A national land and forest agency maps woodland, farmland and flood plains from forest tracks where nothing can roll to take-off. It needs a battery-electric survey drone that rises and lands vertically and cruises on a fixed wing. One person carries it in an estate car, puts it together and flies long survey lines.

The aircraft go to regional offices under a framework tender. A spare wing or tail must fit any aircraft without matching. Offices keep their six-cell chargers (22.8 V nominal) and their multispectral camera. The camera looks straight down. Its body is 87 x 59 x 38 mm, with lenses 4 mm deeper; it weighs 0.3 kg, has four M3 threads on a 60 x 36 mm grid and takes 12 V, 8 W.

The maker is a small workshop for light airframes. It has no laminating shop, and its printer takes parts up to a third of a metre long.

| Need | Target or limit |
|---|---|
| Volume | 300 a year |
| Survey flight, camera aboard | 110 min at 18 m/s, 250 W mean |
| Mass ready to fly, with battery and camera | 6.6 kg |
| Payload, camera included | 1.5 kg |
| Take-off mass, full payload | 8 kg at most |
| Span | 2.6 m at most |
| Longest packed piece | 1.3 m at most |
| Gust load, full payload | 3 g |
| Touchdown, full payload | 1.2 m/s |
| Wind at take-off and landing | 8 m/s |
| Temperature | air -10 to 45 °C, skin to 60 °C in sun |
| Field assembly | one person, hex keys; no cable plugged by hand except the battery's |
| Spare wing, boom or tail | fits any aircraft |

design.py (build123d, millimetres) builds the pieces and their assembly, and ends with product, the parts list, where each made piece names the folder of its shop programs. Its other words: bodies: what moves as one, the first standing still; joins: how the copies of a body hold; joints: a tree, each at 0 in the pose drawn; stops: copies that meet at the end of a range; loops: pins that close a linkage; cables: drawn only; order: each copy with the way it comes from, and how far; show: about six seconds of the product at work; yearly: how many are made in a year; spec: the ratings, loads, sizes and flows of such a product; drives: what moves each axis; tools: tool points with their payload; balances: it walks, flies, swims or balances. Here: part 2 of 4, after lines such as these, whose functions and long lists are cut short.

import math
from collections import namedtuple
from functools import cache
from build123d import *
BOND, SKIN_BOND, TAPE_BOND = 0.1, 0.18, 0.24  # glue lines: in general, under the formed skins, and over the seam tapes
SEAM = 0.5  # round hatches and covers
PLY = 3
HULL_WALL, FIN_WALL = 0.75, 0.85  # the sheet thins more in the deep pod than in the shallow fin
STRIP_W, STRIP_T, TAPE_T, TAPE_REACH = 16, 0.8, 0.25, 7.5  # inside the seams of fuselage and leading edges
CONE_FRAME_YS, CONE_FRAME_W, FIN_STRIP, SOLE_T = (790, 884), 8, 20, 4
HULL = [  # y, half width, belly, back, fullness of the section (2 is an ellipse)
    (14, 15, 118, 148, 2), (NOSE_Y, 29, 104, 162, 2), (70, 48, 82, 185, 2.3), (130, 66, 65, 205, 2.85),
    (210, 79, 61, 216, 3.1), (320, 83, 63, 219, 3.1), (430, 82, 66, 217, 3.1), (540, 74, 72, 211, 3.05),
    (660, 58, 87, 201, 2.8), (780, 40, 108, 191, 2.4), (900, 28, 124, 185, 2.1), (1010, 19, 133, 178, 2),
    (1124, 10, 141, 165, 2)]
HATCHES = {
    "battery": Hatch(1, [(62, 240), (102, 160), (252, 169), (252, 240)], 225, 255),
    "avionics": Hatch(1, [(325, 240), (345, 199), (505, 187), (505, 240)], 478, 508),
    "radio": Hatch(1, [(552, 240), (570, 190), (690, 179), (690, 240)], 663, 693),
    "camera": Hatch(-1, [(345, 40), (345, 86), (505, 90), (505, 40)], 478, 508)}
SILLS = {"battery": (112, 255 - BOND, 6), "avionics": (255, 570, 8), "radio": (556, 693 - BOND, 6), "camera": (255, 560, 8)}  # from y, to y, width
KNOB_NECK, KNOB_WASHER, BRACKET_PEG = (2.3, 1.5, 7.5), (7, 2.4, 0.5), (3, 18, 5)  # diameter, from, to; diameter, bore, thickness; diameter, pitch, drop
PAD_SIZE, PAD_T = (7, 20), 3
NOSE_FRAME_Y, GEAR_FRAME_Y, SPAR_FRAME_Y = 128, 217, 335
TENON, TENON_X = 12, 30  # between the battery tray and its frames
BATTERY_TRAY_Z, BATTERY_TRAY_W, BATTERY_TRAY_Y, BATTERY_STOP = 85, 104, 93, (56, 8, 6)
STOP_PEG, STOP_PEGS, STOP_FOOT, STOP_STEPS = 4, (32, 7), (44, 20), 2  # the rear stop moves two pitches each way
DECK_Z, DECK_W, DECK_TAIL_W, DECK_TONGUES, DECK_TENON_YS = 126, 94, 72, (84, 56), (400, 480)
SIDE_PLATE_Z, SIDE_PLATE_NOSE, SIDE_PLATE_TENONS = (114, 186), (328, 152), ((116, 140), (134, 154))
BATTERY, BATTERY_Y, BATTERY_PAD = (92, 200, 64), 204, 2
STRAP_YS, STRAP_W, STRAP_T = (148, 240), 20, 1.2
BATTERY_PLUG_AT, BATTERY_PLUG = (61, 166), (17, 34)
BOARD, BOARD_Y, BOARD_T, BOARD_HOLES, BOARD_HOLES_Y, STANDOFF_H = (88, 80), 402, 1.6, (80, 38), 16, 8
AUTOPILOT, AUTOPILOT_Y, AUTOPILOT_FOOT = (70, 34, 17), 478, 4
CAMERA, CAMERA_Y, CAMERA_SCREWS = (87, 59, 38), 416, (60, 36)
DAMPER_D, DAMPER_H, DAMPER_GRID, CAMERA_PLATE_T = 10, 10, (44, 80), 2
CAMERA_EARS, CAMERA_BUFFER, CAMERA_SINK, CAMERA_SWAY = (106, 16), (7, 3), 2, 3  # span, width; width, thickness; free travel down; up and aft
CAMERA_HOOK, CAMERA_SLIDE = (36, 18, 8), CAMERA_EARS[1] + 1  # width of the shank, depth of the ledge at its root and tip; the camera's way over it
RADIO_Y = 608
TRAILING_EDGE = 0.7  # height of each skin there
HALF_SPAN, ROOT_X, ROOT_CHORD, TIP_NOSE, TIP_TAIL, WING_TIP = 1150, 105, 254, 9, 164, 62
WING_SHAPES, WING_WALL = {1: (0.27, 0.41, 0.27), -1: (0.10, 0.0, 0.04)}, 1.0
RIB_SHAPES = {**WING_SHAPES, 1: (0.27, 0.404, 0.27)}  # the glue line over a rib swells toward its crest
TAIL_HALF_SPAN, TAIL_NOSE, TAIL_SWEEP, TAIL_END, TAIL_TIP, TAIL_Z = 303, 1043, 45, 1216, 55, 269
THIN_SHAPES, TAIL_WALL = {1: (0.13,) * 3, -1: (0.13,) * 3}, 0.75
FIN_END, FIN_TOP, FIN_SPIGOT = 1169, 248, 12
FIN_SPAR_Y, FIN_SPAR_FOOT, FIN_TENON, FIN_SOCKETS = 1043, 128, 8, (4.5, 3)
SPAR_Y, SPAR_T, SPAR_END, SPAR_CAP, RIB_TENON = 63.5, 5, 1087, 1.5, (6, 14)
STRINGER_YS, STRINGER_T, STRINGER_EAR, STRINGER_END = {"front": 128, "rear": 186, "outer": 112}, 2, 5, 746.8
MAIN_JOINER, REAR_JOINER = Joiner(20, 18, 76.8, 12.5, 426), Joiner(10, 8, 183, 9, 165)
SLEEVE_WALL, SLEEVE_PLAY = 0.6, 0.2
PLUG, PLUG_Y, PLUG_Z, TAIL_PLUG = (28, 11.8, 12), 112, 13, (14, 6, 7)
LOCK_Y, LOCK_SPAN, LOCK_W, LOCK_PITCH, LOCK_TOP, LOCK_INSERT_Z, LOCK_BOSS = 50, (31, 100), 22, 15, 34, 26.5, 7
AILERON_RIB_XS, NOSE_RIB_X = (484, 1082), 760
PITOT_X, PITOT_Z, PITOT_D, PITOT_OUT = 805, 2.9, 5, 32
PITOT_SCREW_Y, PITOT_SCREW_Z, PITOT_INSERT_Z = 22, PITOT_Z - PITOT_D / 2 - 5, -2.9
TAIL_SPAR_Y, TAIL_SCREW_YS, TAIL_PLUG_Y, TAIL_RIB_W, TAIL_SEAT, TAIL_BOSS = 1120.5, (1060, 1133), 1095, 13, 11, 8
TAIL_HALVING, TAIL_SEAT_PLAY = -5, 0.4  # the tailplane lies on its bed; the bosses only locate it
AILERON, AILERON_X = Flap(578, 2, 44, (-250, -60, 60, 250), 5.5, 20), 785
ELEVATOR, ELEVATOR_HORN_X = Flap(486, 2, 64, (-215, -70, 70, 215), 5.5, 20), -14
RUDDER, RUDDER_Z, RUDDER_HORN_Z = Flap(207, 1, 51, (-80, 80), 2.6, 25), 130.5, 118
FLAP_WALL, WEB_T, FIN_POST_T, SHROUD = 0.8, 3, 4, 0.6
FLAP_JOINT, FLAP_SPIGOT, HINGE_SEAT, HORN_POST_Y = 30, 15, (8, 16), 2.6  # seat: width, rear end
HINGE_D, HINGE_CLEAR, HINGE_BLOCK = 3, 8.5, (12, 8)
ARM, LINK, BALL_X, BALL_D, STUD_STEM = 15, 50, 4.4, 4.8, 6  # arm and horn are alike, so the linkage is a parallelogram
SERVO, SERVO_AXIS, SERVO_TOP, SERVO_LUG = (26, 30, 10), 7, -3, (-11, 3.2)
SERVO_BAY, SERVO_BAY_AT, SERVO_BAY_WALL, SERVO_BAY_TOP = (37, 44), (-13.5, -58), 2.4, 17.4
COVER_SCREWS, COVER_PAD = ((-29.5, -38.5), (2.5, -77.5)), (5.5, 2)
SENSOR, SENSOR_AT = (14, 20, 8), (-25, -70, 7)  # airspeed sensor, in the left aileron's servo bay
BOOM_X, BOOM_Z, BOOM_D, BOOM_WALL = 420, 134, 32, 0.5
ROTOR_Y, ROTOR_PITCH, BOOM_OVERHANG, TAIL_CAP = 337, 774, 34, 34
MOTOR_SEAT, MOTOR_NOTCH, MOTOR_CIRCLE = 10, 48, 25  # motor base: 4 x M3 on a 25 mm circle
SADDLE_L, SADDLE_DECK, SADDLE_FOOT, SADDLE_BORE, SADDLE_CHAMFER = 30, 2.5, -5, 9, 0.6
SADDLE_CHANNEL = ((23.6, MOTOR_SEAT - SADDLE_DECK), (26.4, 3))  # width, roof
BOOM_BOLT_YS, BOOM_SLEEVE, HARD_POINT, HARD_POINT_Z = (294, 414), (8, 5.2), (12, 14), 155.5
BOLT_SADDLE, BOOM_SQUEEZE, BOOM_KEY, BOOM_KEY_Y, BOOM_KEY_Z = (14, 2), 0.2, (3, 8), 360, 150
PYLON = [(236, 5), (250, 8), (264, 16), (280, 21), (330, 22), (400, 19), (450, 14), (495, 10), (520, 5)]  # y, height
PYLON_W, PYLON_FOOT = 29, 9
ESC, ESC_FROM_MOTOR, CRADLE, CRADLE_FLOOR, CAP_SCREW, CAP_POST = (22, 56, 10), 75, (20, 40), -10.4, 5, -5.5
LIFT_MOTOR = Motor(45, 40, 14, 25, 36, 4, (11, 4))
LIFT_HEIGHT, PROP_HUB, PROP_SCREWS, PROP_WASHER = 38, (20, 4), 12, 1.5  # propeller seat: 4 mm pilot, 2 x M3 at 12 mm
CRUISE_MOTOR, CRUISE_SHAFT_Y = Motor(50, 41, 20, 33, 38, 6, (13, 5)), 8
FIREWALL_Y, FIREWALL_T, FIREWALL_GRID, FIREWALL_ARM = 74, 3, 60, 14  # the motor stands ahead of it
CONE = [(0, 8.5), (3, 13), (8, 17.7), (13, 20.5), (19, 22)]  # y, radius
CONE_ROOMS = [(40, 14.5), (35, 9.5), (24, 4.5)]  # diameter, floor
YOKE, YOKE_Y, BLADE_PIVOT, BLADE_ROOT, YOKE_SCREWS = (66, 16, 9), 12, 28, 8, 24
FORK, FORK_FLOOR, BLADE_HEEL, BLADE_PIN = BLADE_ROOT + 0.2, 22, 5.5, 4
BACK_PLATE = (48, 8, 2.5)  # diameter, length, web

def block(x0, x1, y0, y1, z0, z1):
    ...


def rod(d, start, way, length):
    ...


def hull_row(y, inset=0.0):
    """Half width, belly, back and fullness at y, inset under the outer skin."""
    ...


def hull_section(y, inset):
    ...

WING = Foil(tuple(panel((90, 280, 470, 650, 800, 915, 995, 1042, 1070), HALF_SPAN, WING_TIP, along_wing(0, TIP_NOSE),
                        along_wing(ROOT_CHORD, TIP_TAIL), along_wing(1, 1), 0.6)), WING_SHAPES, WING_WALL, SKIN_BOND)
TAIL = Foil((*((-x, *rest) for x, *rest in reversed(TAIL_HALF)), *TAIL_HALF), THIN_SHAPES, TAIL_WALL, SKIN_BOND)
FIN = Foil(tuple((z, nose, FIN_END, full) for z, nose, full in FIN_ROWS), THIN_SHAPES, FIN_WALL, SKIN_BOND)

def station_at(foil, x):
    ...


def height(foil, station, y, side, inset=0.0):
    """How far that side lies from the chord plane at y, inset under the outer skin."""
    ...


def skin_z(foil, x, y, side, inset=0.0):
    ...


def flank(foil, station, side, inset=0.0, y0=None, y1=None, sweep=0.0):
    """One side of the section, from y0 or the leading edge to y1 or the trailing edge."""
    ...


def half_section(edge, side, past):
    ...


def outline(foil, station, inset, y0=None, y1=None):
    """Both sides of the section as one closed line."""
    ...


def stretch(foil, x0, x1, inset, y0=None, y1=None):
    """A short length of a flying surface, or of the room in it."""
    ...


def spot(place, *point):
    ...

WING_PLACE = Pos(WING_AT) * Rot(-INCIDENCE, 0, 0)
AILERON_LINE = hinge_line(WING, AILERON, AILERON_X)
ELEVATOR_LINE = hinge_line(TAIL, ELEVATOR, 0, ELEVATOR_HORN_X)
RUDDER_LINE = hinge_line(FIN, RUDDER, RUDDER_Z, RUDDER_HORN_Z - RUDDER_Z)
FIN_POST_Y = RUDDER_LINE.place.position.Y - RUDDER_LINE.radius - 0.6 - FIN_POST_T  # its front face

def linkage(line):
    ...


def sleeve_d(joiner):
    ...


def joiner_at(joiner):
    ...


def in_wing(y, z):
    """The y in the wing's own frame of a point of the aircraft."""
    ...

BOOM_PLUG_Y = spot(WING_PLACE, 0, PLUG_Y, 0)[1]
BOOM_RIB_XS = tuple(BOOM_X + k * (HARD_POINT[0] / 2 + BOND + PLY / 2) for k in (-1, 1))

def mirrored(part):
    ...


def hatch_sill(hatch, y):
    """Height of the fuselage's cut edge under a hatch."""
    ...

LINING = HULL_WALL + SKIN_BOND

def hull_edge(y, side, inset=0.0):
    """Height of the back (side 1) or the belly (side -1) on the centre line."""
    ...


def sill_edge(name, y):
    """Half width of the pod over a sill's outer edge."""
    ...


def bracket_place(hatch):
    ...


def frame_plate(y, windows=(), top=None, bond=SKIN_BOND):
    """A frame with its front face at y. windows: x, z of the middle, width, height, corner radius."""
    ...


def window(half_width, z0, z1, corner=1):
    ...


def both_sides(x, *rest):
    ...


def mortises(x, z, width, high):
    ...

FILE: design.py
def sill_notches(name, y):
    hatch, ends = HATCHES[name], (y, y + PLY)
    zs = [hatch_sill(hatch, end) - hatch.side * down for end in ends for down in (0, PLY)]
    return mortises(min(sill_edge(name, end) for end in ends) - SILLS[name][2] + 15, (min(zs) + max(zs)) / 2, 30, max(zs) - min(zs))


def belly_notch(y):
    return window(STRIP_W / 2 + BOND, 50, max(hull_edge(end, -1, LINING + STRIP_T) for end in (y, y + PLY)) + 0.4, 0.1)


def peg_holes(name):
    d, z = BRACKET_PEG[0] + 2 * BOND, spot(bracket_place(HATCHES[name]), 0, 0, -BRACKET_PEG[2])[2]
    return both_sides(BRACKET_PEG[1] / 2, z, d, d, d / 2)


def tray_bearer(y, windows, bond=SKIN_BOND):
    """A low frame, tenoned into the battery tray."""
    with BuildPart() as frame:
        add(frame_plate(y, windows, BATTERY_TRAY_Z - BOND, bond))
        with Locations((0, y + PLY / 2, BATTERY_TRAY_Z + PLY / 2 - BOND)), GridLocations(2 * TENON_X, 0, 2, 1):
            Box(TENON, PLY, PLY)
    return frame.part


def make_nose_frame():
    return tray_bearer(NOSE_FRAME_Y, [window(20, 71.5, 80, 4), belly_notch(NOSE_FRAME_Y)], BOND)


def make_gear_frame():
    return tray_bearer(GEAR_FRAME_Y, [window(STRIP_W / 2 + BOND, 50, 71, 2)])


def make_battery_frame():
    y, half, (x, z) = HATCHES["battery"].frame_y, BATTERY[0] / 2 + 2.5, BATTERY_PLUG_AT
    return frame_plate(y, [
        window(BATTERY_TRAY_W / 2 + BOND, BATTERY_TRAY_Z - BOND, BATTERY_TRAY_Z + PLY + BOND, 0.1), window(half, BATTERY_TRAY_Z, 150), window(half, 120, 200, 16),
        window(22, 67, 79, 5), *both_sides(65, 118, 17, 40, 8), (x, z, BATTERY_PLUG[0] + 2 * BOND, BATTERY_PLUG[1] + 2 * BOND, 0.2), (-x - 2, 163, 15, 34, 7),
        belly_notch(y), *sill_notches("avionics", y), *sill_notches("camera", y), *peg_holes("battery")])


def make_spar_frame():
    y, (z0, z1) = SPAR_FRAME_Y, SIDE_PLATE_TENONS[0]
    return frame_plate(y, [
        window(DECK_TONGUES[0] / 2 + BOND, DECK_Z - BOND, 240, 0.1), window(DECK_W / 2 + PLY + BOND, SIDE_PLATE_NOSE[1] - BOND, 240, 0.1), window(24, 68, 79, 5),
        *both_sides(22, 106, 34, 22, 6), *both_sides(63, 106, 16, 22, 6), *both_sides(65, 142, 16, 30, 6), belly_notch(y), *sill_notches("camera", y),
        *mortises((DECK_W + PLY) / 2, (z0 + z1) / 2, PLY, z1 - z0), *mortises(TENON_X, BATTERY_TRAY_Z + PLY / 2, TENON, PLY)],
        hatch_sill(HATCHES["avionics"], y + PLY) - PLY - BOND)


def make_avionics_frame():
    y, (z0, z1) = HATCHES["avionics"].frame_y, SIDE_PLATE_TENONS[1]
    return frame_plate(y, [
        window(DECK_W / 2, DECK_Z - BOND, DECK_Z + PLY + BOND, 0.1), window(43, DECK_Z, 160), window(43, 135, 195, 16), window(43, 88, 117, 12),
        *both_sides(63, 140, 11, 44, 5), *mortises((DECK_W + PLY) / 2, (z0 + z1) / 2, PLY, z1 - z0),
        *sill_notches("avionics", y), *sill_notches("camera", y), *peg_holes("avionics"), *peg_holes("camera")])


def make_radio_frame():
    return frame_plate(HATCHES["radio"].frame_y, [window(DECK_TONGUES[1] / 2 + BOND, DECK_Z - BOND, 150, 0.1), window(39, 132, 182, 19),
                                                  window(22, 102, 118, 7), *peg_holes("radio")])


def cone_frame(y):
    """A ring that keeps the tail cone round under a hand's grip, notched for both seam strips."""
    (width, belly, back, _), half = hull_row(y + PLY, LINING), STRIP_W / 2 + BOND
    radius, under_strips = round(width - CONE_FRAME_W), Face(hull_section(y + PLY, LINING + STRIP_T + 0.02))
    with BuildPart() as frame:
        add(frame_plate(y, [(0, round((belly + back) / 2), 2 * radius, 2 * radius, radius)]))
        add(block(-half, half, y, y + PLY, 0, TAIL_Z) - Solid.extrude(under_strips, (0, -PLY, 0)), mode=Mode.SUBTRACT)
    return frame.part


def make_front_cone_frame():
    return cone_frame(CONE_FRAME_YS[0])


def make_rear_cone_frame():
    return cone_frame(CONE_FRAME_YS[1])


def fin_spar(y, thick, zs, socket):
    """In the fin's own frame, with its front face at y; a tenon stands up into the head."""
    side = [(z, min(skin_z(FIN, z, face, 1, FIN_WALL + SKIN_BOND) for face in (y, y + thick))) for z in zs]
    with BuildPart() as spar:
        with BuildSketch(Plane.XZ.offset(-y)):
            with BuildLine():
                a, b = Spline(*side), Spline(*((z, -half) for z, half in side))
                Line(a @ 0, b @ 0)
                Line(a @ 1, b @ 1)
            make_face()
            with Locations((FIN_TOP, 0)):
                Rectangle(2 * FIN_TENON, 2 * (socket - BOND))
        extrude(amount=-thick)
    return spar.part


def make_fin_spar():
    with BuildPart() as spar:
        add(fin_spar(FIN_SPAR_Y, PLY, (FIN_SPAR_FOOT, 152, 174, 198, 218, 236, FIN_TOP), FIN_SOCKETS[0]))
        with BuildSketch(Plane.XZ.offset(-FIN_SPAR_Y)):
            with Locations((179, 0)):  # way for the elevator's lead
                Circle(3.5)
            with Locations((HULL[-1][2] + 14, 0)), GridLocations(0, 26, 1, 2):  # clear of the creases where the pod runs into the fin
                RectangleRounded(38, 6, 2)
        extrude(amount=-PLY, mode=Mode.SUBTRACT)
    return spar.part


def make_fin_post():
    """It runs from the sole to the head, and carries the rudder's hinges."""
    foot = PAD_T + SOLE_T + 2 * BOND
    with BuildPart() as post:
        add(fin_spar(FIN_POST_Y, FIN_POST_T, (foot, 20, 40, 70, 110, 150, 190, 220, FIN_TOP), FIN_SOCKETS[1]))
        add(block(foot - SOLE_T, foot, FIN_POST_Y, FIN_POST_Y + FIN_POST_T, -2, 2))
        with BuildSketch(Plane.XZ.offset(-FIN_POST_Y)):
            with Locations(*((RUDDER_Z + along, 0) for along in RUDDER.hinges)):
                Circle(HINGE_D / 2)
            with Locations((HULL[-1][2] + 12, 0)), GridLocations(0, 16, 1, 2):  # clear of the creases where the pod runs into the fin
                RectangleRounded(36, 5, 2)
        extrude(amount=-FIN_POST_T, mode=Mode.SUBTRACT)
    return post.part


REAR_STOP_Y = BATTERY_Y + BATTERY[1] / 2 + 0.5  # its face
STOP_PEGS_Y = -STOP_FOOT[1] + 4 + STOP_PEGS[1] / 2  # from that face


def make_battery_tray():
    half, shoulder, rear = BATTERY_TRAY_W / 2, HATCHES["battery"].frame_y + PLY + BOND, SPAR_FRAME_Y - BOND
    with BuildPart() as tray:
        with BuildSketch(Plane.XY.offset(BATTERY_TRAY_Z)):
            Polygon((0, BATTERY_TRAY_Y), (half - 20, BATTERY_TRAY_Y), (half, NOSE_FRAME_Y + 1), (half, shoulder), (half + 3, shoulder),
                    (half + 3, shoulder + 6), (half - 8, rear), (0, rear), align=None)
            mirror(about=Plane.YZ)
            with Locations((0, rear + PLY / 2)), GridLocations(2 * TENON_X, 0, 2, 1):
                Rectangle(TENON, PLY)
            with Locations(*((0, y + PLY / 2) for y in (NOSE_FRAME_Y, GEAR_FRAME_Y))), GridLocations(2 * TENON_X, 0, 2, 1):
                Rectangle(TENON + 2 * BOND, PLY + 2 * BOND, mode=Mode.SUBTRACT)
            for y in STRAP_YS:
                with Locations((0, y)), GridLocations(BATTERY[0] + 1.6, 0, 2, 1):
                    RectangleRounded(3, STRAP_W + 0.4, 0.2, mode=Mode.SUBTRACT)
            for y, pitch, width, length in ((161, 28, 20, 42), (238, 28, 20, 22), (296, 32, 17, 56)):
                with Locations((0, y)), GridLocations(pitch, 0, 3, 1):
                    RectangleRounded(width, length, 5, mode=Mode.SUBTRACT)
            with Locations((0, REAR_STOP_Y + STOP_PEGS_Y)), GridLocations(*STOP_PEGS, 2, 2 + 2 * STOP_STEPS):
                Circle(STOP_PEG / 2 + 0.1, mode=Mode.SUBTRACT)
        extrude(amount=PLY)
    return tray.part


def make_battery_stop():
    with BuildPart() as stop:
        with BuildSketch():
            RectangleRounded(*BATTERY_STOP[:2], 2)
        extrude(amount=BATTERY_STOP[2])
    return stop.part


def make_rear_battery_stop():
    """Its pegs drop into the tray's holes, for packs of 186 to 214 mm; the pack lies on its foot and keeps it down."""
    (width, length), high = STOP_FOOT, BATTERY_STOP[2] + BATTERY_PAD
    with BuildPart() as stop:
        with BuildSketch(Plane.YZ):
            Polygon((-length, 0), (5, 0), (2, high), (0, high), (0, BATTERY_PAD), (-length, BATTERY_PAD), align=None)
        extrude(amount=width / 2, both=True)
        with Locations((0, STOP_PEGS_Y)), GridLocations(*STOP_PEGS, 2, 2):
            Cylinder(STOP_PEG / 2, PLY + 0.5, align=(Align.CENTER, Align.CENTER, Align.MAX))
        chamfer(stop.edges().group_by(Axis.Z)[0], 0.5)
    return stop.part


def make_battery_pad():
    front, rear = BATTERY_Y - BATTERY[1] / 2 + 3, REAR_STOP_Y - STOP_STEPS * STOP_PEGS[1] - STOP_FOOT[1] - 1.5
    with BuildPart() as pad:
        with BuildSketch():
            with Locations((0, (front + rear) / 2 - BATTERY_Y)):
                RectangleRounded(BATTERY[0] - 6, rear - front, 6)
                with GridLocations(0, 74, 1, 2):
                    RectangleRounded(56, 56, 6, mode=Mode.SUBTRACT)
        extrude(amount=BATTERY_PAD)
    return pad.part


def make_equipment_tray():
    """Runs from the spar frame to the radio frame, between the side plates."""
    half, waist, (front, rear) = DECK_W / 2 - BOND, 560, (tongue / 2 for tongue in DECK_TONGUES)
    start, end = SPAR_FRAME_Y + PLY + BOND, HATCHES["radio"].frame_y - BOND
    with BuildPart() as tray:
        with BuildSketch(Plane.XY.offset(DECK_Z)):
            Polygon((0, SPAR_FRAME_Y), (front, SPAR_FRAME_Y), (front, start), (half, start), (half, waist), (DECK_TAIL_W / 2, end), (rear, end),
                    (rear, end + PLY), (0, end + PLY), align=None)
            mirror(about=Plane.YZ)
            with Locations(*((0, y) for y in DECK_TENON_YS)):
                Rectangle(DECK_W + 2 * PLY, TENON)
            with Locations((0, BOARD_Y + BOARD_HOLES_Y)), GridLocations(*BOARD_HOLES, 2, 2):
                Circle(1.7, mode=Mode.SUBTRACT)
            with Locations((0, CAMERA_Y)), GridLocations(*DAMPER_GRID, 2, 2):
                Circle(1.7, mode=Mode.SUBTRACT)
            for y, width, length in ((352, 80, 20), (416, 62, 60), (481, 30, 36), (546, 76, 56), (608, 8, 30), (664, 54, 42)):
                with Locations((0, y)):
                    RectangleRounded(width, length, min(7, width / 2 - 1), mode=Mode.SUBTRACT)
            with Locations((0, RADIO_Y)), GridLocations(52, 0, 2, 1):
                RectangleRounded(14, 34, 5, mode=Mode.SUBTRACT)
            with Locations((-37, 453)):  # way for the camera's supply
                Circle(4, mode=Mode.SUBTRACT)
        extrude(amount=PLY)
    return tray.part


def make_side_plate():
    """Hangs the spar frame, the avionics frame and the tray from both wing sleeves; its hook stops the camera plate in a landing."""
    (bottom, top), (nose, chin), front, rear = SIDE_PLATE_Z, SIDE_PLATE_NOSE, SPAR_FRAME_Y + PLY + BOND, HATCHES["avionics"].frame_y - BOND
    (shank, root, tip), mouth, throat = CAMERA_HOOK, CAMERA_Y - CAMERA_EARS[1] / 2, CAMERA_Y + CAMERA_EARS[1] / 2 + CAMERA_SWAY
    ledge, roof = (CAMERA_PLACE.position.Z + up for up in (-CAMERA_BUFFER[1] - CAMERA_SINK, CAMERA_PLATE_T + CAMERA_SWAY))
    with BuildPart() as plate:
        with BuildSketch(Plane.YZ):
            Polygon((front, bottom), (rear, bottom), (rear, 160), (466, 176), (366, top), (nose + 8, top), (nose, top - 8), (nose, chin), (front, chin), align=None)
            Polygon((mouth, bottom), (mouth, ledge - tip), (throat, ledge - root), (throat + root, ledge - root), (throat + shank, bottom), align=None)
            with Locations((throat, ledge)):  # the ear comes up ahead of the hook and slides aft over it
                RectangleRounded(throat - mouth + CAMERA_SLIDE + CAMERA_SWAY, roof - ledge, CAMERA_SWAY, align=(Align.MAX, Align.MIN), mode=Mode.SUBTRACT)
            for y, (z0, z1) in zip((front - PLY / 2, rear + PLY / 2), SIDE_PLATE_TENONS):
                with Locations((y, (z0 + z1) / 2)):
                    Rectangle(PLY, z1 - z0)
            for joiner in (MAIN_JOINER, REAR_JOINER):
                with Locations(joiner_at(joiner)):
                    Circle(sleeve_d(joiner) / 2 + BOND, mode=Mode.SUBTRACT)
            with Locations(*((y, DECK_Z + PLY / 2) for y in DECK_TENON_YS)):
                Rectangle(TENON + 2 * BOND, PLY + 2 * BOND, mode=Mode.SUBTRACT)
            for y, z, length, high in ((387, 157, 38, 40), (428, 154, 28, 34), (483, 146, 30, 20)):  # the wing's harness leaves by the first
                with Locations((y, z)):
                    RectangleRounded(length, high, 8, mode=Mode.SUBTRACT)
        extrude(amount=PLY / 2, both=True)
    return plate.part


def make_autopilot_foot():
    with BuildPart() as foot:
        with BuildSketch():
            RectangleRounded(14, 10, 2)
        extrude(amount=AUTOPILOT_FOOT)
    return foot.part


def make_camera_plate():
    """Its ears reach over the side plates' hooks, so that the dampers are never stretched far."""
    with BuildPart() as plate:
        with BuildSketch():
            RectangleRounded(CAMERA[0], CAMERA_SCREWS[1] + 12, 10)
            RectangleRounded(*CAMERA_EARS, 1)
            RectangleRounded(DAMPER_GRID[0] + 12, DAMPER_GRID[1] + 12, 5)
            RectangleRounded(DAMPER_GRID[0] - 8, DAMPER_GRID[1] - 6, 8, mode=Mode.SUBTRACT)
            for grid in (CAMERA_SCREWS, DAMPER_GRID):
                with GridLocations(*grid, 2, 2):
                    Circle(1.7, mode=Mode.SUBTRACT)
        extrude(amount=CAMERA_PLATE_T)
    return plate.part


def make_camera_buffer():
    """Bonded under each ear of the camera plate."""
    with BuildPart() as buffer:
        with BuildSketch():
            RectangleRounded(CAMERA_BUFFER[0], CAMERA_EARS[1], 1)
        extrude(amount=CAMERA_BUFFER[1])
    return buffer.part


def make_distribution_board():
    with BuildPart() as board:
        with BuildSketch():
            RectangleRounded(*BOARD, 3)
            with Locations((0, BOARD_HOLES_Y)), GridLocations(*BOARD_HOLES, 2, 2):
                Circle(1.6, mode=Mode.SUBTRACT)
        extrude(amount=BOARD_T)
    return board.part


# ---------------------------------------------------------------- inside the wings and the tailplane
RIB_INSET, RIB_FOIL = WING_WALL + SKIN_BOND, WING._replace(shapes=RIB_SHAPES)
MAIN_HOLE = (MAIN_JOINER.y, MAIN_JOINER.z, sleeve_d(MAIN_JOINER) + 2 * BOND)
CABLE_HOLE, BOOM_CABLE_HOLE, SERVO_CABLE_HOLE, BOOM_NOSE_HOLE = (PLUG_Y, PLUG_Z, 16), (PLUG_Y, 17, 14), (97, 16, 8), (44, 9.5, 16)
ROOT_RIB_X, JOINER_RIB_X = ROOT_X + BOND + PLY / 2, REAR_JOINER.end + BOND + PLY / 2
TAIL_RIB_X = ELEVATOR.length / 2 + ELEVATOR.gap + 2
STRINGER_RIBS = {"front": (JOINER_RIB_X, BOOM_RIB_XS[0]), "rear": (JOINER_RIB_X, BOOM_RIB_XS[0]), "outer": AILERON_RIB_XS[:1]}


def ear_z(name, x):
    """Where a stringer's ear lies in the notch of the rib at x."""
    return round(skin_z(WING, x, STRINGER_YS[name], 1, RIB_INSET) - STRINGER_EAR)


def rib(foil, x, y0, y1, holes=(), plug=False, tenon_y=None):
    """A plywood rib about its own middle plane. holes: y, z, diameter. Its tenon enters the spar from tenon_y."""
    with BuildPart() as plate:
        extrude(Face(outline(foil, (0, *station_at(foil, x + PLY / 2)[1:]), foil.wall + foil.bond, y0, y1)), PLY / 2, both=True)
        for y, z, d in holes:
            add(rod(d, (-PLY, y, z), (1, 0, 0), 2 * PLY), mode=Mode.SUBTRACT)
        if plug:
            with Locations((0, PLUG_Y, PLUG_Z)):
                Box(2 * PLY, PLUG[0] + 2 * BOND, PLUG[1] + 2 * BOND, mode=Mode.SUBTRACT)
        if tenon_y:
            add(block(-PLY / 2, PLY / 2, tenon_y, SPAR_Y + math.copysign(BOND, tenon_y - SPAR_Y), *RIB_TENON))
        for name, y in STRINGER_YS.items():
            if x in STRINGER_RIBS[name] and y1 > y:
                add(block(-PLY, PLY, y - STRINGER_T / 2 - BOND, y + STRINGER_T / 2 + BOND, ear_z(name, x) - BOND, 40), mode=Mode.SUBTRACT)
    return plate.part


def nose_rib(x, holes=()):
    face = SPAR_Y - SPAR_T / 2 - BOND
    return rib(WING, x, station_at(WING, x)[1] + TAPE_REACH + 0.5, face, holes, tenon_y=face)


def rear_rib(x, holes=(), tenon=True, foil=RIB_FOIL):
    face = SPAR_Y + SPAR_T / 2 + BOND
    return rib(foil, x, face, station_at(WING, x)[2] - 14, holes, tenon_y=face if tenon else None)


def make_root_rib():
    rear_hole = (REAR_JOINER.y, REAR_JOINER.z, sleeve_d(REAR_JOINER) + 2 * BOND)
    return rib(RIB_FOIL, ROOT_RIB_X, None, ROOT_CHORD - 14, [MAIN_HOLE, rear_hole, (26, 8, 17), (149, 12, 19), (202, 6.8, 8)], plug=True)


def open_rib(x, holes):
    """A rear rib whose nose is notched round the main sleeve."""
    with BuildPart() as plate:
        add(rear_rib(x, holes, tenon=False))
        with BuildSketch(Plane.YZ):
            with Locations((MAIN_JOINER.y - 10, MAIN_JOINER.z)):
                SlotCenterToCenter(20, MAIN_HOLE[2])
        extrude(amount=PLY, both=True, mode=Mode.SUBTRACT)
    return plate.part


def make_joiner_rib():
    return open_rib(JOINER_RIB_X, [CABLE_HOLE, SERVO_CABLE_HOLE, (146, 12, 18), (168, 9.5, 14)])


def make_inner_boom_rib():
    return open_rib(BOOM_RIB_XS[0], [BOOM_CABLE_HOLE, SERVO_CABLE_HOLE, (166, 7.5, 9)])


def make_outer_boom_rib():
    """Notched for the boom's key; on the wrong wing the key meets the inner rib."""
    y = in_wing(BOOM_KEY_Y, HARD_POINT_Z)
    with BuildPart() as plate:
        add(rear_rib(BOOM_RIB_XS[1], [BOOM_CABLE_HOLE, SERVO_CABLE_HOLE, (166, 7.5, 9)]))
        add(block(-PLY, PLY, y - 2, y + 2, -10, 1.5), mode=Mode.SUBTRACT)
    return plate.part


def make_inner_nose_rib():
    return nose_rib(BOOM_RIB_XS[0], [BOOM_NOSE_HOLE])


def make_outer_nose_rib():
    return nose_rib(BOOM_RIB_XS[1], [BOOM_NOSE_HOLE])


def make_nose_rib():
    return nose_rib(NOSE_RIB_X, [(42, 8.5, 15)])


def make_aileron_rib():
    return rear_rib(AILERON_RIB_XS[0], [(92, 12, 20), (130, 10.5, 15), (152, 8, 11)])


def make_tip_rib():
    return rear_rib(AILERON_RIB_XS[1], [(82, 9, 12), (104, 7.5, 10)], foil=WING)


def make_tailplane_rib():
    return rib(TAIL, TAIL_RIB_X, TAIL_SPAR_Y + PLY / 2 + BOND, TAIL_END - 22)


def spar_blank(foil, xs, y, thick, edges=((1, 0), (-1, 0))):
    """About its own middle plane; xs are the runs in which it is smooth. Each edge follows one skin: side, depth under it."""
    edge = lambda x, side, under: (x, side * (min(height(foil, station_at(foil, x), y + k * thick / 2, side, foil.wall + foil.bond) for k in (-1, 1)) - under))
    with BuildSketch(Plane.XZ) as blank:
        with BuildLine():
            for which in edges:
                for x0, x1 in zip(xs, xs[1:]):
                    Spline(*(edge(x0 + (x1 - x0) * k / 4, *which) for k in range(5)))
            for x in (xs[0], xs[-1]):
                Line(*(edge(x, *which) for which in edges))
        make_face()
    return blank.sketch


SPAR_XS = (ROOT_X + PLY + 2 * BOND, SPAR_END)
SPAR_SLOTS = [(265, 12, 5, 44, 30, 14), (620, 10.5, 4, 60, 44, 12), (910, 9.5, 5, 60, 42, 9)]  # x, z, count, pitch, length, height


def make_wing_spar():
    """The spruce web between two carbon caps, mortised for the ribs."""
    with BuildPart() as spar:
        extrude(spar_blank(WING, SPAR_XS, SPAR_Y, SPAR_T, [(side, SPAR_CAP + BOND) for side in (1, -1)]), SPAR_T / 2, both=True)
        with BuildSketch(Plane.XZ):
            for x, z, count, pitch, *size in SPAR_SLOTS:
                with Locations((x, z)), GridLocations(pitch, 0, count, 1):
                    SlotOverall(*size)
            with Locations(*((x, sum(RIB_TENON) / 2) for x in (*BOOM_RIB_XS, *AILERON_RIB_XS, NOSE_RIB_X))):
                Rectangle(PLY + 0.6, RIB_TENON[1] - RIB_TENON[0] + 2 * BOND)
        extrude(amount=SPAR_T, both=True, mode=Mode.SUBTRACT)
    return spar.part


def spar_cap(side):
    with BuildPart() as cap:
        extrude(spar_blank(WING, SPAR_XS, SPAR_Y, SPAR_T, ((side, 0), (side, SPAR_CAP))), SPAR_T / 2, both=True)
    return cap.part


def make_upper_spar_cap():
    return spar_cap(1)


def make_lower_spar_cap():
    return spar_cap(-1)


def stringer(name, slot_height):
    """A light web that holds both skins against buckling; its ears hang in the ribs."""
    y, ribs = STRINGER_YS[name], STRINGER_RIBS[name]
    x0, x1 = ribs[0] - PLY / 2, ribs[1] + PLY / 2 if ribs[1:] else STRINGER_END
    middle = (x0 + x1) / 2
    with BuildPart() as web:
        extrude(spar_blank(WING, (x0, x1), y, STRINGER_T), STRINGER_T / 2, both=True)
        for x in ribs:
            add(block(x - PLY / 2 - BOND, x + PLY / 2 + BOND, -PLY, PLY, -10, ear_z(name, x)), mode=Mode.SUBTRACT)
        with BuildSketch(Plane.XZ):
            with Locations((middle, round(sum(skin_z(WING, middle, y, side) for side in (1, -1)) / 2))), GridLocations(38, 0, 6, 1):
                SlotOverall(28, slot_height)
        extrude(amount=PLY, both=True, mode=Mode.SUBTRACT)
    return web.part


def make_front_stringer():
    return stringer("front", 16)


def make_rear_stringer():
    return stringer("rear", 5)


def make_outer_stringer():
    return stringer("outer", 13)


def make_tailplane_spar():
    with BuildPart() as spar:
        extrude(spar_blank(TAIL, (-TAIL_RIB_X - 1, 0, TAIL_RIB_X + 1), TAIL_SPAR_Y, PLY), PLY / 2, both=True)
        add(block(-TAIL_RIB_W / 2 - BOND, TAIL_RIB_W / 2 + BOND, -PLY, PLY, -10, TAIL_HALVING), mode=Mode.SUBTRACT)  # halved over the centre rib
    return spar.part


def make_tailplane_centre_rib():
    half, end = TAIL_RIB_W / 2, TAIL_END - ELEVATOR.chord - ELEVATOR_LINE.radius - WEB_T - 0.6 - BOND
    with BuildPart() as centre:
        extrude(Face(outline(TAIL, station_at(TAIL, 0), TAIL_WALL + SKIN_BOND, TAIL_NOSE + 11, end)), half, both=True)
        for y in TAIL_SCREW_YS:
            add(rod(TAIL_BOSS, (0, y, -TAIL_SEAT), (0, 0, 1), TAIL_SEAT + 9))
            add(rod(4.8, (0, y, -TAIL_SEAT), (0, 0, 1), 30), mode=Mode.SUBTRACT)
        add(block(-half, half, TAIL_SPAR_Y - PLY / 2 - BOND, TAIL_SPAR_Y + PLY / 2 + BOND, TAIL_HALVING - BOND, 10), mode=Mode.SUBTRACT)
        with Locations((0, TAIL_PLUG_Y)):
            Box(TAIL_PLUG[1] + 2 * BOND, TAIL_PLUG[0] + 2 * BOND, 30, mode=Mode.SUBTRACT)
        for y in (1077, TAIL_PLUG_Y, 1110):
            add(rod(6, (-half, y, 2), (1, 0, 0), 2 * half), mode=Mode.SUBTRACT)
    return centre.part


def hinge_web_section(line):
    """Corners (y, z) in the hinge line's frame of the strip that closes a cut-out."""
    x, rear = line.place.position.X, -line.radius - 0.6
    stations = [station_at(line.foil, x + k * line.flap.length / 2) for k in (-1, 0, 1)]
    deep = lambda y, side: min(height(line.foil, s, s[2] - line.flap.chord + y, side, line.foil.wall + line.foil.bond) for s in stations)
    return [(y, side * deep(y, side) - line.drop) for y, side in ((rear - WEB_T, -1), (rear, -1), (rear, 1), (rear - WEB_T, 1))]


def hinge_web(line):
    with BuildPart() as web:
        with BuildSketch(Plane.YZ):
            Polygon(*hinge_web_section(line), align=None)
        extrude(amount=line.flap.length / 2 + line.flap.gap, both=True)
        for x in line.flap.hinges:
            add(rod(HINGE_D, (x, 0, 0), (0, -1, 0), 20), mode=Mode.SUBTRACT)
    return web.part


def make_aileron_web():
    return hinge_web(AILERON_LINE)


def make_elevator_web():
    return hinge_web(ELEVATOR_LINE)


def make_hinge_block():
    """Doubles the web at each hinge."""
    with BuildPart() as doubler:
        with BuildSketch(Plane.XZ):
            RectangleRounded(*HINGE_BLOCK, 1)
            Circle(HINGE_D / 2, mode=Mode.SUBTRACT)
        extrude(amount=PLY)
    return doubler.part


def make_lock_block():
    """Behind the root rib; it holds the insert, and its boss takes the wing lock's screw force past the skin."""
    x = ROOT_X + LOCK_PITCH / 2
    with BuildPart() as anchor:
        extrude(Face(outline(WING, (0, *station_at(WING, x + 4)[1:]), RIB_INSET, LOCK_Y - 6, SPAR_Y - SPAR_T / 2 - BOND)),
                LOCK_PITCH / 2 - PLY - 2 * BOND, both=True)
        add(rod(LOCK_BOSS, (0, LOCK_Y, 20), (0, 0, 1), 15) & Solid.extrude(Face(outline(WING, (-5, *station_at(WING, ROOT_X)[1:]), 0)), (10, 0, 0)))
        with Locations((0, LOCK_Y, LOCK_TOP)):
            Hole(2, 15)
        add(rod(11, (-10, LOCK_Y + 3, 6), (1, 0, 0), 20), mode=Mode.SUBTRACT)
    return anchor.part

def make_pitot_holder():
    """Its bore passes both hoses, so that they are pushed onto the tube outside the wing; a set screw from below holds the tube."""
    with BuildPart() as holder:
        add(stretch(WING, PITOT_X - 4, PITOT_X + 4, RIB_INSET, 16, SPAR_Y - SPAR_T / 2 - BOND))
        add(block(PITOT_X - 5, PITOT_X + 5, 30, SPAR_Y - 5, -0.5, 40), mode=Mode.SUBTRACT)
        add(rod(PITOT_D + 0.2, (PITOT_X, 0, PITOT_Z), (0, 1, 0), 40), mode=Mode.SUBTRACT)
        add(rod(3.2, (PITOT_X, PITOT_SCREW_Y, PITOT_Z), (0, 0, -1), 10), mode=Mode.SUBTRACT)
        add(rod(4, (PITOT_X, PITOT_SCREW_Y, PITOT_INSERT_Z + 3), (0, 0, -1), 10), mode=Mode.SUBTRACT)
    return holder.part


def make_hard_point():
    """Stands on the boom's crush sleeve; tapped M5."""
    with BuildPart() as point:
        Box(HARD_POINT[0], HARD_POINT[0], HARD_POINT[1], align=(Align.CENTER, Align.CENTER, Align.MIN))
        Hole(2.5)
    return point.part


def tube(d, bore, length):
    """Along x, about its middle."""
    with BuildPart() as piece:
        with BuildSketch(Plane.YZ):
            Circle(d / 2)
            Circle(bore / 2, mode=Mode.SUBTRACT)
        extrude(amount=length / 2, both=True)
    return piece.part


def sleeve(joiner, length):
    return tube(sleeve_d(joiner), joiner.d + SLEEVE_PLAY, length)


def make_main_fuselage_sleeve():
    return sleeve(MAIN_JOINER, 2 * (ROOT_X - BOND))


def make_rear_fuselage_sleeve():
    return sleeve(REAR_JOINER, 2 * (ROOT_X - BOND))


def make_main_wing_sleeve():
    return sleeve(MAIN_JOINER, MAIN_JOINER.end - ROOT_X - BOND)


def make_rear_wing_sleeve():
    return sleeve(REAR_JOINER, REAR_JOINER.end - ROOT_X - BOND)


# ---------------------------------------------------------------- control surfaces and their servo bays
def flap_section(line, inset=0.0):
    """Round nose and straight flanks, in y and z of the hinge line's frame."""
    radius, chord = line.radius - inset, line.flap.chord
    blunt = TRAILING_EDGE - inset
    short = max(0.25 - blunt, 0) / (radius - blunt) * chord  # an inner outline ends where it is 0.5 high
    end = lambda side: (chord - short, side * (blunt + (radius - blunt) * short / chord) - line.drop * (1 - short / chord))
    with BuildSketch(Plane.YZ) as section:
        with BuildLine():
            ThreePointArc((0, radius), (-radius, 0), (0, -radius))
            Polyline((0, -radius), end(-1), end(1), (0, radius))
        make_face()
    return section.sketch


def flap_shell(line, x0, x1):
    """A hollow length of a control surface, solid round its hinges and with three ribs under its horn."""
    (width, rear), half = HINGE_SEAT, line.flap.length / 2
    hinges = [x for x in line.flap.hinges if x0 < x < x1]
    core = Solid.extrude(flap_section(line, FLAP_WALL).face().moved(Pos(1 - half, 0, 0)), (2 * half - 2, 0, 0))
    seats = [block(x - width / 2, x + width / 2, line.flap.seat, rear + 1, -20, 20) for x in hinges]
    posts = [block(line.horn_x + dx - 0.6, line.horn_x + dx + 0.6, HORN_POST_Y, rear + 2, -20, 20) for dx in (-4, 0, 4)]
    with BuildPart() as shell:
        extrude(flap_section(line), half, both=True)
        add(core.cut(*seats, *posts), mode=Mode.SUBTRACT)
        add(block(x0, x1, -20, 100, -20, 20), mode=Mode.INTERSECT)
        for x in hinges:
            add([rod(HINGE_CLEAR, (x, -10, 0), (0, 1, 0), 10.5), rod(HINGE_D, (x, 0, 0), (0, 1, 0), rear + 0.3)], mode=Mode.SUBTRACT)
        add([rod(4, (end * half, 4, -0.5), (-end, 0, 0), 2) for end in (-1, 1)], mode=Mode.SUBTRACT)  # powder drains here
    return shell.part


def flap_extension(line):
    """The surface is longer than the printer's chamber; this length plugs into the other."""
    start, spigot_end = FLAP_JOINT + BOND, block(-1, 1, -20, 0.6 * line.flap.chord, -20, 20)
    collar, spigot = ((flap_section(line, inset).face() & spigot_end).face().moved(Pos(start + 2, 0, 0)) for inset in (FLAP_WALL / 2, FLAP_WALL + 0.15))
    with BuildPart() as extension:
        add(flap_shell(line, start, line.flap.length / 2))
        extrude(collar, 2, dir=(-1, 0, 0))
        extrude(spigot, FLAP_SPIGOT + 2, dir=(-1, 0, 0))
        extrude(Face(spigot.outer_wire().offset_2d(-FLAP_WALL)), FLAP_SPIGOT + 2, dir=(-1, 0, 0), mode=Mode.SUBTRACT)
    return extension.part


def make_aileron():
    return flap_shell(AILERON_LINE, -AILERON.length / 2, FLAP_JOINT)


def make_aileron_extension():
    return flap_extension(AILERON_LINE)


def make_elevator():
    return flap_shell(ELEVATOR_LINE, -ELEVATOR.length / 2, FLAP_JOINT)


def make_elevator_extension():
    return flap_extension(ELEVATOR_LINE)


def make_rudder():
    return flap_shell(RUDDER_LINE, -RUDDER.length / 2, RUDDER.length / 2)


def horn(line):
    """Bonded on top of a control surface; its eye stands over the hinge line and is as long as the ball stud's stem."""
    skin = lambda y: line.radius + (TRAILING_EDGE - line.drop - line.radius) * y / line.flap.chord + BOND
    with BuildPart() as lever:
        with BuildSketch(Plane.YZ):
            Polygon((2, skin(2)), (15, skin(15)), (15, skin(15) + 1), (2.1, ARM + 2.1), (-2.7, ARM - 1.3), align=None)
        extrude(amount=1.5, both=True)
        with Locations((0, 0, ARM)):
            Cylinder(3, STUD_STEM, rotation=(0, 90, 0))
            Cylinder(0.8, STUD_STEM, rotation=(0, 90, 0), mode=Mode.SUBTRACT)
        with BuildSketch(Plane.YZ):
            Polygon((2, skin(2)), (18, skin(18)), (18, skin(18) + 1), (2, skin(2) + 1), align=None)
        extrude(amount=5, both=True)
    return lever.part


def make_aileron_horn():
    return horn(AILERON_LINE)


def make_elevator_horn():
    return horn(ELEVATOR_LINE)


def make_rudder_horn():
    return horn(RUDDER_LINE)


def bay_stretch(line, inset):
    """The flying surface round a servo bay, in the linkage's frame."""
    x, y, _ = spot(linkage(line), *SERVO_BAY_AT, 0)
    y0 = max(y - 30, station_at(line.foil, x - 26)[1] + 8)
    return Solid.make_loft([outline(line.foil, station_at(line.foil, x + k), inset, y0, y + 30) for k in (-26, -13, 0, 13, 26)]).moved(linkage(line).inverse())


def servo_lugs():
    """Screw holes of a servo, in the linkage's frame."""
    return [(SERVO_LUG[0], -LINK + SERVO_AXIS + SERVO_LUG[1]), (SERVO_LUG[0], -LINK + SERVO_AXIS - SERVO[1] - SERVO_LUG[1])]


def cover_screws(line, side):
    """Where the screw heads bear on a servo cover, in the linkage's frame; z points out."""
    skin = lambda x, y: skin_z(line.foil, *spot(linkage(line), x, y, 0)[:2], side) - line.drop
    return [Pos(x, y, round(skin(x, y) + 0.4 * side, 1)) * Rot(90 - 90 * side, 0, 0) for x, y in COVER_SCREWS]


def servo_frame(line, covers=(-1,)):
    """Bonded between both skins; half of its wall is the ledge for the cover."""
    with BuildPart() as frame:
        with BuildSketch():
            with Locations(SERVO_BAY_AT):
                RectangleRounded(*(size + 2 * SERVO_BAY_WALL for size in SERVO_BAY), 3)
                Rectangle(*SERVO_BAY, mode=Mode.SUBTRACT)
        extrude(amount=SERVO_BAY_TOP, both=True)
        with BuildSketch(Plane.XY.offset(0.75)):  # pads above the servo's lugs
            with Locations(*((x, y + k * 1.1) for (x, y), k in zip(servo_lugs(), (1, -1)))):
                Rectangle(8, 8)
            with Locations(*servo_lugs()):
                Circle(0.9, mode=Mode.SUBTRACT)
        extrude(amount=5.5)
        add(bay_stretch(line, line.foil.wall + line.foil.bond), mode=Mode.INTERSECT)
        seats = [place * Pos(0, 0, -COVER_PAD[1]) for side in covers for place in cover_screws(line, side)]
        with Locations(*seats):  # posts for the cover's screws
            Cylinder(3, 6, align=(Align.CENTER, Align.CENTER, Align.MAX))
            Cylinder(COVER_PAD[0] / 2 + SEAM, 3, align=(Align.CENTER, Align.CENTER, Align.MIN), mode=Mode.SUBTRACT)
            Hole(0.9, 12)
        add(rod(6, (-50, SERVO_BAY_AT[1], 1), (1, 0, 0), 70), mode=Mode.SUBTRACT)  # ways for the leads
        add(rod(6, (-25, SERVO_BAY_AT[1], 1), (0, -1, 0), 30), mode=Mode.SUBTRACT)
        for side in covers:  # a link leaves opposite each cover
            add(block(-5.6, 9, -LINK - 12, -15, -side * (ARM - 5.5), -side * 30), mode=Mode.SUBTRACT)
    return frame.part


def servo_cover(line, side=-1, slotted=False):
    with BuildPart() as cover:
        with BuildSketch():
            with Locations(SERVO_BAY_AT):
                RectangleRounded(*(size + SERVO_BAY_WALL - 2 * SEAM for size in SERVO_BAY), 3 - SEAM)
            if slotted:
                with Locations((BALL_X - 1, -LINK)):
                    RectangleRounded(12, 22, 2, mode=Mode.SUBTRACT)
        extrude(amount=side * 30)
        add(bay_stretch(line, 0), mode=Mode.INTERSECT)
        add(bay_stretch(line, line.foil.wall + line.foil.bond - BOND), mode=Mode.SUBTRACT)
        with Locations(*cover_screws(line, side)):
            Cylinder(COVER_PAD[0] / 2, COVER_PAD[1], align=(Align.CENTER, Align.CENTER, Align.MAX))
            Hole(1.2, 4)
    return cover.part


def make_left_aileron_servo_frame():
    x, y, z = SENSOR_AT
    with BuildPart() as frame:
        add(servo_frame(AILERON_LINE))
        add(rod(5, (x, y, z + 3), (-1, 0, 0), 15), mode=Mode.SUBTRACT)  # ways for the airspeed sensor's lead and hoses
        add(rod(8, (-2, y - 5, z + 1), (0, -1, 0), 15), mode=Mode.SUBTRACT)
    return frame.part


def make_right_aileron_servo_frame():
    return mirrored(servo_frame(AILERON_LINE))


def make_elevator_servo_frame():
    return servo_frame(ELEVATOR_LINE)


def make_rudder_servo_frame():
    return servo_frame(RUDDER_LINE, (1, -1))


def make_left_aileron_servo_cover():
    return servo_cover(AILERON_LINE)


def make_right_aileron_servo_cover():
    return mirrored(servo_cover(AILERON_LINE))


def make_elevator_servo_cover():
    return servo_cover(ELEVATOR_LINE)


def make_left_rudder_servo_cover():
    return servo_cover(RUDDER_LINE, -1, True)


def make_right_rudder_servo_cover():
    return servo_cover(RUDDER_LINE, 1, True)


# ---------------------------------------------------------------- booms; their origin is on the tube's axis, midway between the rotors
BOOM_BORE = BOOM_D - 2 * BOOM_WALL
BOOM_HALF = ROTOR_PITCH / 2 + BOOM_OVERHANG
MOTOR_GRID = MOTOR_CIRCLE / math.sqrt(2)
SLEEVE_LENGTH = HARD_POINT_Z - BOOM_Z + BOOM_D / 2 + BOLT_SADDLE[1] - BOOM_SQUEEZE
BOOM_SCREWS = [(end * y, d) for y, d in ((ROTOR_PITCH / 2 - ESC_FROM_MOTOR, 3.4), (BOOM_HALF - CAP_SCREW, 2.4)) for end in (-1, 1)]  # cradles and caps, from below


def boom_top_cutouts():
    with BuildSketch() as cutouts:
        with GridLocations(0, ROTOR_PITCH, 1, 2):
            Rectangle(BOOM_D + 8, MOTOR_NOTCH)
    return cutouts.sketch


def boom_plug_slot():
    with BuildSketch() as opening:
        with Locations((0, BOOM_PLUG_Y - ROTOR_Y)):
            RectangleRounded(PLUG[1] + 1.4, PLUG[0] + 1.4, 2)
    return opening.sketch


def make_boom():
    with BuildPart() as boom:
        with BuildSketch(Plane.XZ):
            Circle(BOOM_D / 2)
            Circle(BOOM_BORE / 2, mode=Mode.SUBTRACT)
        extrude(amount=BOOM_HALF, both=True)
        extrude(boom_top_cutouts().moved(Pos(0, 0, MOTOR_SEAT)), BOOM_D, mode=Mode.SUBTRACT)
        extrude(boom_plug_slot(), BOOM_D, mode=Mode.SUBTRACT)
        with Locations(*((0, y - ROTOR_Y) for y in BOOM_BOLT_YS)):
            Hole(BOOM_SLEEVE[0] / 2 + 0.05)
        with BuildSketch():  # a driver reaches the motor screws through these
            with GridLocations(0, ROTOR_PITCH, 1, 2), GridLocations(MOTOR_GRID, MOTOR_GRID, 2, 2):
                Circle(3.25)
            for y, d in BOOM_SCREWS:
                with Locations((0, y)):
                    Circle(d / 2)
        extrude(amount=-BOOM_D, mode=Mode.SUBTRACT)
    return boom.part


def make_crush_sleeve():
    """A little short, so that the bolt clamps boom and pylon to the wing before it goes solid."""
    return tube(*BOOM_SLEEVE, SLEEVE_LENGTH)


def make_bolt_saddle():
    """Spreads a bolt's force over the underside of the tube."""
    d, thick = BOLT_SADDLE
    with BuildPart() as saddle:
        add(rod(d, (0, 0, -BOOM_D / 2 - thick), (0, 0, 1), 2 * thick + 1))
        Cylinder(BOOM_D / 2 + 0.01, 2 * d, rotation=(90, 0, 0), mode=Mode.SUBTRACT)
        Hole(BOOM_SLEEVE[0] / 2 + 0.1, BOOM_D)
    return saddle.part


SADDLE_D, CRADLE_R = BOOM_BORE - 0.1, BOOM_BORE / 2 - 0.01


def make_motor_saddle():
    """Bonded inside the tube under the notch."""
    with BuildPart() as saddle:
        Cylinder(SADDLE_D / 2, SADDLE_L, rotation=(90, 0, 0))
        chamfer(saddle.edges().filter_by(GeomType.CIRCLE), SADDLE_CHAMFER)
        add(block(-20, 20, -SADDLE_L, SADDLE_L, SADDLE_FOOT, MOTOR_SEAT), mode=Mode.INTERSECT)
        for width, roof in SADDLE_CHANNEL:
            add(block(-width / 2, width / 2, -SADDLE_L, SADDLE_L, SADDLE_FOOT, roof), mode=Mode.SUBTRACT)
        Hole(SADDLE_BORE / 2)
        with GridLocations(MOTOR_GRID, MOTOR_GRID, 2, 2):
            Hole(1.7)
    return saddle.part


def boom_cap(length, pointed):
    """Along y from the end of the tube."""
    radius, spigot = BOOM_D / 2, BOOM_BORE / 2 - 0.25
    with BuildPart() as cap:
        with BuildSketch():
            with BuildLine():
                for r, tip in ((radius, length), (spigot - 1, length - 2)):
                    if pointed:
                        Spline((r, 0), (0.84 * r, 0.45 * tip), (0.36 * r, 0.88 * tip), (0, tip), tangents=((0, 1), (-1, 0)))
                    else:
                        EllipticalCenterArc((0, 0), r, tip, start_angle=0, arc_size=90)
                Line((0, length), (0, length - 2))
                Polyline((radius, 0), (spigot, 0), (spigot, -9), (spigot - 0.4, -10), (spigot - 1, -10), (spigot - 1, 0))
            make_face()
        revolve(axis=Axis.Y)
        post = rod(6, (0, -CAP_SCREW, CAP_POST), (0, 0, -1), radius)  # stands on the bottom of the tube and takes a tapping screw
        add(post & rod(BOOM_BORE - 0.04, (0, -2 * CAP_SCREW, 0), (0, 1, 0), 2 * CAP_SCREW))
        add(rod(1.8, (0, -CAP_SCREW, 0), (0, 0, -1), radius), mode=Mode.SUBTRACT)
    return cap.part


def make_boom_nose_cap():
    return boom_cap(BOOM_D / 2, False)


def make_boom_tail_cap():
    return boom_cap(TAIL_CAP, True)


def make_pylon():
    under_wing = Pos(-BOOM_X, -ROTOR_Y, -BOOM_Z) * WING_PLACE
    station = (BOOM_X, *station_at(WING, BOOM_X - PYLON_W / 2)[1:])
    with BuildPart() as pylon:
        for y, high in PYLON:
            with BuildSketch(Plane.XZ.offset(ROTOR_Y - y)):
                with Locations((0, PYLON_FOOT)):
                    Ellipse(PYLON_W / 2 * min(1, 0.55 + high / 30), high)
        loft()
        add(block(-20, 20, -200, 200, -20, PYLON_FOOT), mode=Mode.SUBTRACT)
        add(rod(BOOM_D + 2 * BOND, (0, -200, 0), (0, 1, 0), 400), mode=Mode.SUBTRACT)
        bed = Face(half_section(flank(WING, station, -1, -0.02), -1, 40)).moved(under_wing)
        extrude(bed, 20, both=True, mode=Mode.SUBTRACT)
        with Locations(*((0, y - ROTOR_Y) for y in BOOM_BOLT_YS)):
            Hole(BOOM_SLEEVE[0] / 2 + BOND)
        with Locations((0, BOOM_PLUG_Y - ROTOR_Y)):
            Box(PLUG[1] + 2 * BOND, PLUG[0] + 2 * BOND, 80, mode=Mode.SUBTRACT)
        with BuildSketch():  # pocket between the front bolt and the plug
            with Locations((0, BOOM_BOLT_YS[0] - ROTOR_Y + 34)):
                RectangleRounded(19, 48, 4)
        extrude(amount=BOOM_D, mode=Mode.SUBTRACT)
        with BuildSketch():  # the tail is hollow from below
            Polygon((-9, 86), (9, 86), (5, 125), (-5, 125), align=None)
        extrude(amount=BOOM_D / 2 + 1.5, mode=Mode.SUBTRACT)
        with Locations((0, BOOM_KEY_Y - ROTOR_Y, BOOM_D)), GridLocations(BOOM_RIB_XS[1] - BOOM_RIB_XS[0], 0, 2, 1):  # the key goes into the outboard one
            Hole(BOOM_KEY[0] / 2 + 0.05, BOOM_D + BOOM_Z - BOOM_KEY_Z)
    return pylon.part


def make_controller_cradle():
    """Leads a controller's heat into the tube, which stands in the rotor's wash. One screw draws it down on thermal paste;
    it slides out under the motor saddle."""
    with BuildPart() as cradle:
        Cylinder(CRADLE_R, CRADLE[1], rotation=(90, 0, 0))
        with Locations((0, 0, CRADLE_FLOOR)):
            Box(*CRADLE, BOOM_D, align=(Align.CENTER, Align.CENTER, Align.MAX), mode=Mode.INTERSECT)
        Hole(1.5, BOOM_D)
    return cradle.part


# ---------------------------------------------------------------- cruise drive; z runs aft from the spinner's tip
def make_firewall():
    """An open cross behind the motor, so that the air from the inlet passes on; the leads leave by its notch."""
    with BuildPart() as wall:
        with BuildSketch(Plane.XY.offset(FIREWALL_Y)):
            Circle(CRUISE_MOTOR.base_d / 2)
            for turn in (45, -45):
                SlotOverall(FIREWALL_GRID * math.sqrt(2) + FIREWALL_ARM - 2, FIREWALL_ARM, turn)
            Circle(5, mode=Mode.SUBTRACT)
            with Locations((0, CRUISE_MOTOR.base_d / 2)):
                RectangleRounded(11.2, 12, 1.5, mode=Mode.SUBTRACT)
            for pitch in (MOTOR_GRID, FIREWALL_GRID):
                with GridLocations(pitch, pitch, 2, 2):
                    Circle(1.7, mode=Mode.SUBTRACT)
        extrude(amount=FIREWALL_T)
    return wall.part


def make_spinner_back_plate():
    (d, length, web), front = BACK_PLATE, YOKE_Y + YOKE[2]
    with BuildPart() as plate:
        with BuildSketch(Plane.XZ):
            Polygon((3.1, front), (d / 2 - 2.5, front), (d / 2, front + 5), (d / 2, front + length), (d / 2 - 3, front + length),
                    (d / 2 - 3, front + web), (3.1, front + web), align=None)
        revolve(axis=Axis.Z)
        with GridLocations(YOKE_SCREWS, 0, 2, 1):
            Hole(1.7, 100)
    return plate.part


def yoke_outline():
    with BuildSketch() as shape:
        RectangleRounded(*YOKE[:2], 2)
        with GridLocations(2 * FORK_FLOOR + 20, 0, 2, 1):
            RectangleRounded(20, FORK, 2.2, mode=Mode.SUBTRACT)
    return shape.sketch


def make_propeller_yoke():
    width, middle = YOKE[1], YOKE_Y + YOKE[2] / 2
    with BuildPart() as yoke:
        extrude(yoke_outline().moved(Pos(0, 0, YOKE_Y)), YOKE[2])
        Hole(CRUISE_MOTOR.shaft / 2, 100)
        with GridLocations(YOKE_SCREWS, 0, 2, 1):
            Hole(1.5, 100)
        add(rod(4, (0, -width, middle), (0, 1, 0), 2 * width), mode=Mode.SUBTRACT)  # M4 set screws
        for k in (-1, 1):  # blade pivots
            add(rod(BLADE_PIN, (k * BLADE_PIVOT, -width, middle), (0, 1, 0), 2 * width), mode=Mode.SUBTRACT)
    return yoke.part


CONE_RECESS = (12, 2)


def make_spinner_cone():
    rim = CONE[-1][0]
    with BuildPart() as cone:
        with BuildSketch(Plane.XZ):
            with BuildLine():
                points = [(r, y) for y, r in CONE]
                ThreePointArc(*points[:3])
                ThreePointArc(*points[2:])
                Polyline(points[-1], (0, rim), (0, 0), points[0])
            make_face()
        revolve(axis=Axis.Z)
        for d, floor in CONE_ROOMS:
            add(rod(d, (0, 0, floor), (0, 0, 1), rim), mode=Mode.SUBTRACT)
        add(block(-30, 30, -YOKE[1] / 2 - 0.2, YOKE[1] / 2 + 0.2, YOKE_Y, rim), mode=Mode.SUBTRACT)
        add(rod(CONE_RECESS[0], (0, 0, 0), (0, 0, 1), CONE_RECESS[1]), mode=Mode.SUBTRACT)
        Hole(1.7, 100)
    return cone.part


# ---------------------------------------------------------------- bought units
def motor_base(motor):
    """Foot and bearing tube; the mounting face is z = 0."""
    (bearing, wide), top = motor.bearing, motor.can + 2
    with BuildPart() as base:
        Cylinder(motor.base_d / 2, 3, align=(Align.CENTER, Align.CENTER, Align.MIN))
        with PolarLocations(MOTOR_CIRCLE / 2, 4, 45):
            Cylinder(3, 5, align=(Align.CENTER, Align.CENTER, Align.MIN))
            Hole(1.5, 6)
        Cylinder(bearing / 2 + 2, top, align=(Align.CENTER, Align.CENTER, Align.MIN))
        Hole(bearing / 2 - 1)
        for z in (0, top - wide):
            add(rod(bearing, (0, 0, z), (0, 0, 1), wide + (z == 0)), mode=Mode.SUBTRACT)
    return base.part


def motor_bearing(motor):
    bearing, wide = motor.bearing
    with BuildPart() as ring:
        add(rod(bearing, (0, 0, 0), (0, 0, 1), wide))
        Hole(motor.shaft / 2 + 0.02)
        with BuildSketch(Plane.XY, Plane.XY.offset(wide)):  # shields
            Circle(bearing / 2 - 0.9)
            Circle(motor.shaft / 2 + 0.9, mode=Mode.SUBTRACT)
        extrude(amount=0.3, both=True, mode=Mode.SUBTRACT)
    return ring.part


def motor_stator(motor):
    """Twelve wound teeth on the bearing tube."""
    with BuildPart() as stator:
        with Locations((0, 0, motor.can / 2 + 3)):
            Cylinder(motor.stator / 2, motor.stack)
            Cylinder(motor.stator / 2 - 1.5, motor.stack + 5)
            Cylinder(motor.bearing[0] / 2 + 2, motor.can, mode=Mode.SUBTRACT)
            with PolarLocations(motor.stator / 2 - 4, 12):
                Box(10, 1.6, motor.can, mode=Mode.SUBTRACT)
    return stator.part


def motor_can(motor):
    """Steel ring lined with fourteen magnets."""
    with BuildPart() as can:
        with BuildSketch(Plane.XY.offset(3.5)):
            Circle(motor.d / 2)
            Circle(motor.d / 2 - 1, mode=Mode.SUBTRACT)
        extrude(amount=motor.can - 3.5)
        with BuildSketch(Plane.XY.offset(motor.can / 2 + 3)):
            Circle(motor.d / 2 - 0.5)
            Circle(motor.stator / 2 + 0.3, mode=Mode.SUBTRACT)
            with PolarLocations(motor.stator / 2, 14):
                Rectangle(motor.d - motor.stator - 2.2, 1.6, mode=Mode.SUBTRACT)
        extrude(amount=motor.stack / 2, both=True)
    return can.part


def motor_cap(motor):
    """The vented top of the bell."""
    radius, z = motor.d / 2, motor.can
    with BuildPart() as cap:
        with BuildSketch(Plane.XZ):
            Polygon((radius, z), (radius, z + 4), (radius - 3, z + 7), (0, z + 8), (0, z + 2.2), (4, z + 2.2), (5, z + 5),
                    (radius - 4, z + 4.5), (radius - 1.5, z + 2), (radius - 1.5, z), align=None)
        revolve(axis=Axis.Z)
        with BuildSketch(Plane.XY.offset(z + 3)):
            with PolarLocations(radius - 8, 6, 30):
                RectangleRounded(6, 10, 2.5)
        extrude(amount=6, mode=Mode.SUBTRACT)
    return cap.part


def make_lift_motor_base():
    return motor_base(LIFT_MOTOR)


def make_lift_motor_bearing():
    return motor_bearing(LIFT_MOTOR)


def make_lift_motor_stator():
    return motor_stator(LIFT_MOTOR)


def make_lift_motor_can():
    return motor_can(LIFT_MOTOR)


def make_lift_motor_rotor():
    with BuildPart() as rotor:
        add(motor_cap(LIFT_MOTOR))
        add(rod(PROP_HUB[0] - 2, (0, 0, LIFT_HEIGHT), (0, 0, -1), 8))
        add(rod(LIFT_MOTOR.shaft, (0, 0, 0.2), (0, 0, 1), LIFT_HEIGHT + PROP_HUB[1] - 0.7))
        add(rod(7, (0, 0, 0.2), (0, 0, 1), 0.6))  # retaining ring
        with Locations((0, 0, LIFT_HEIGHT)), GridLocations(PROP_SCREWS, 0, 2, 1):
            Hole(1.5, 5.5)
    return rotor.part


def make_cruise_motor_base():
    return motor_base(CRUISE_MOTOR)


def make_cruise_motor_bearing():
    return motor_bearing(CRUISE_MOTOR)


def make_cruise_motor_stator():
    return motor_stator(CRUISE_MOTOR)


def make_cruise_motor_can():
    return motor_can(CRUISE_MOTOR)


CRUISE_SHAFT_END = FIREWALL_Y - CRUISE_SHAFT_Y  # in the motor's own frame
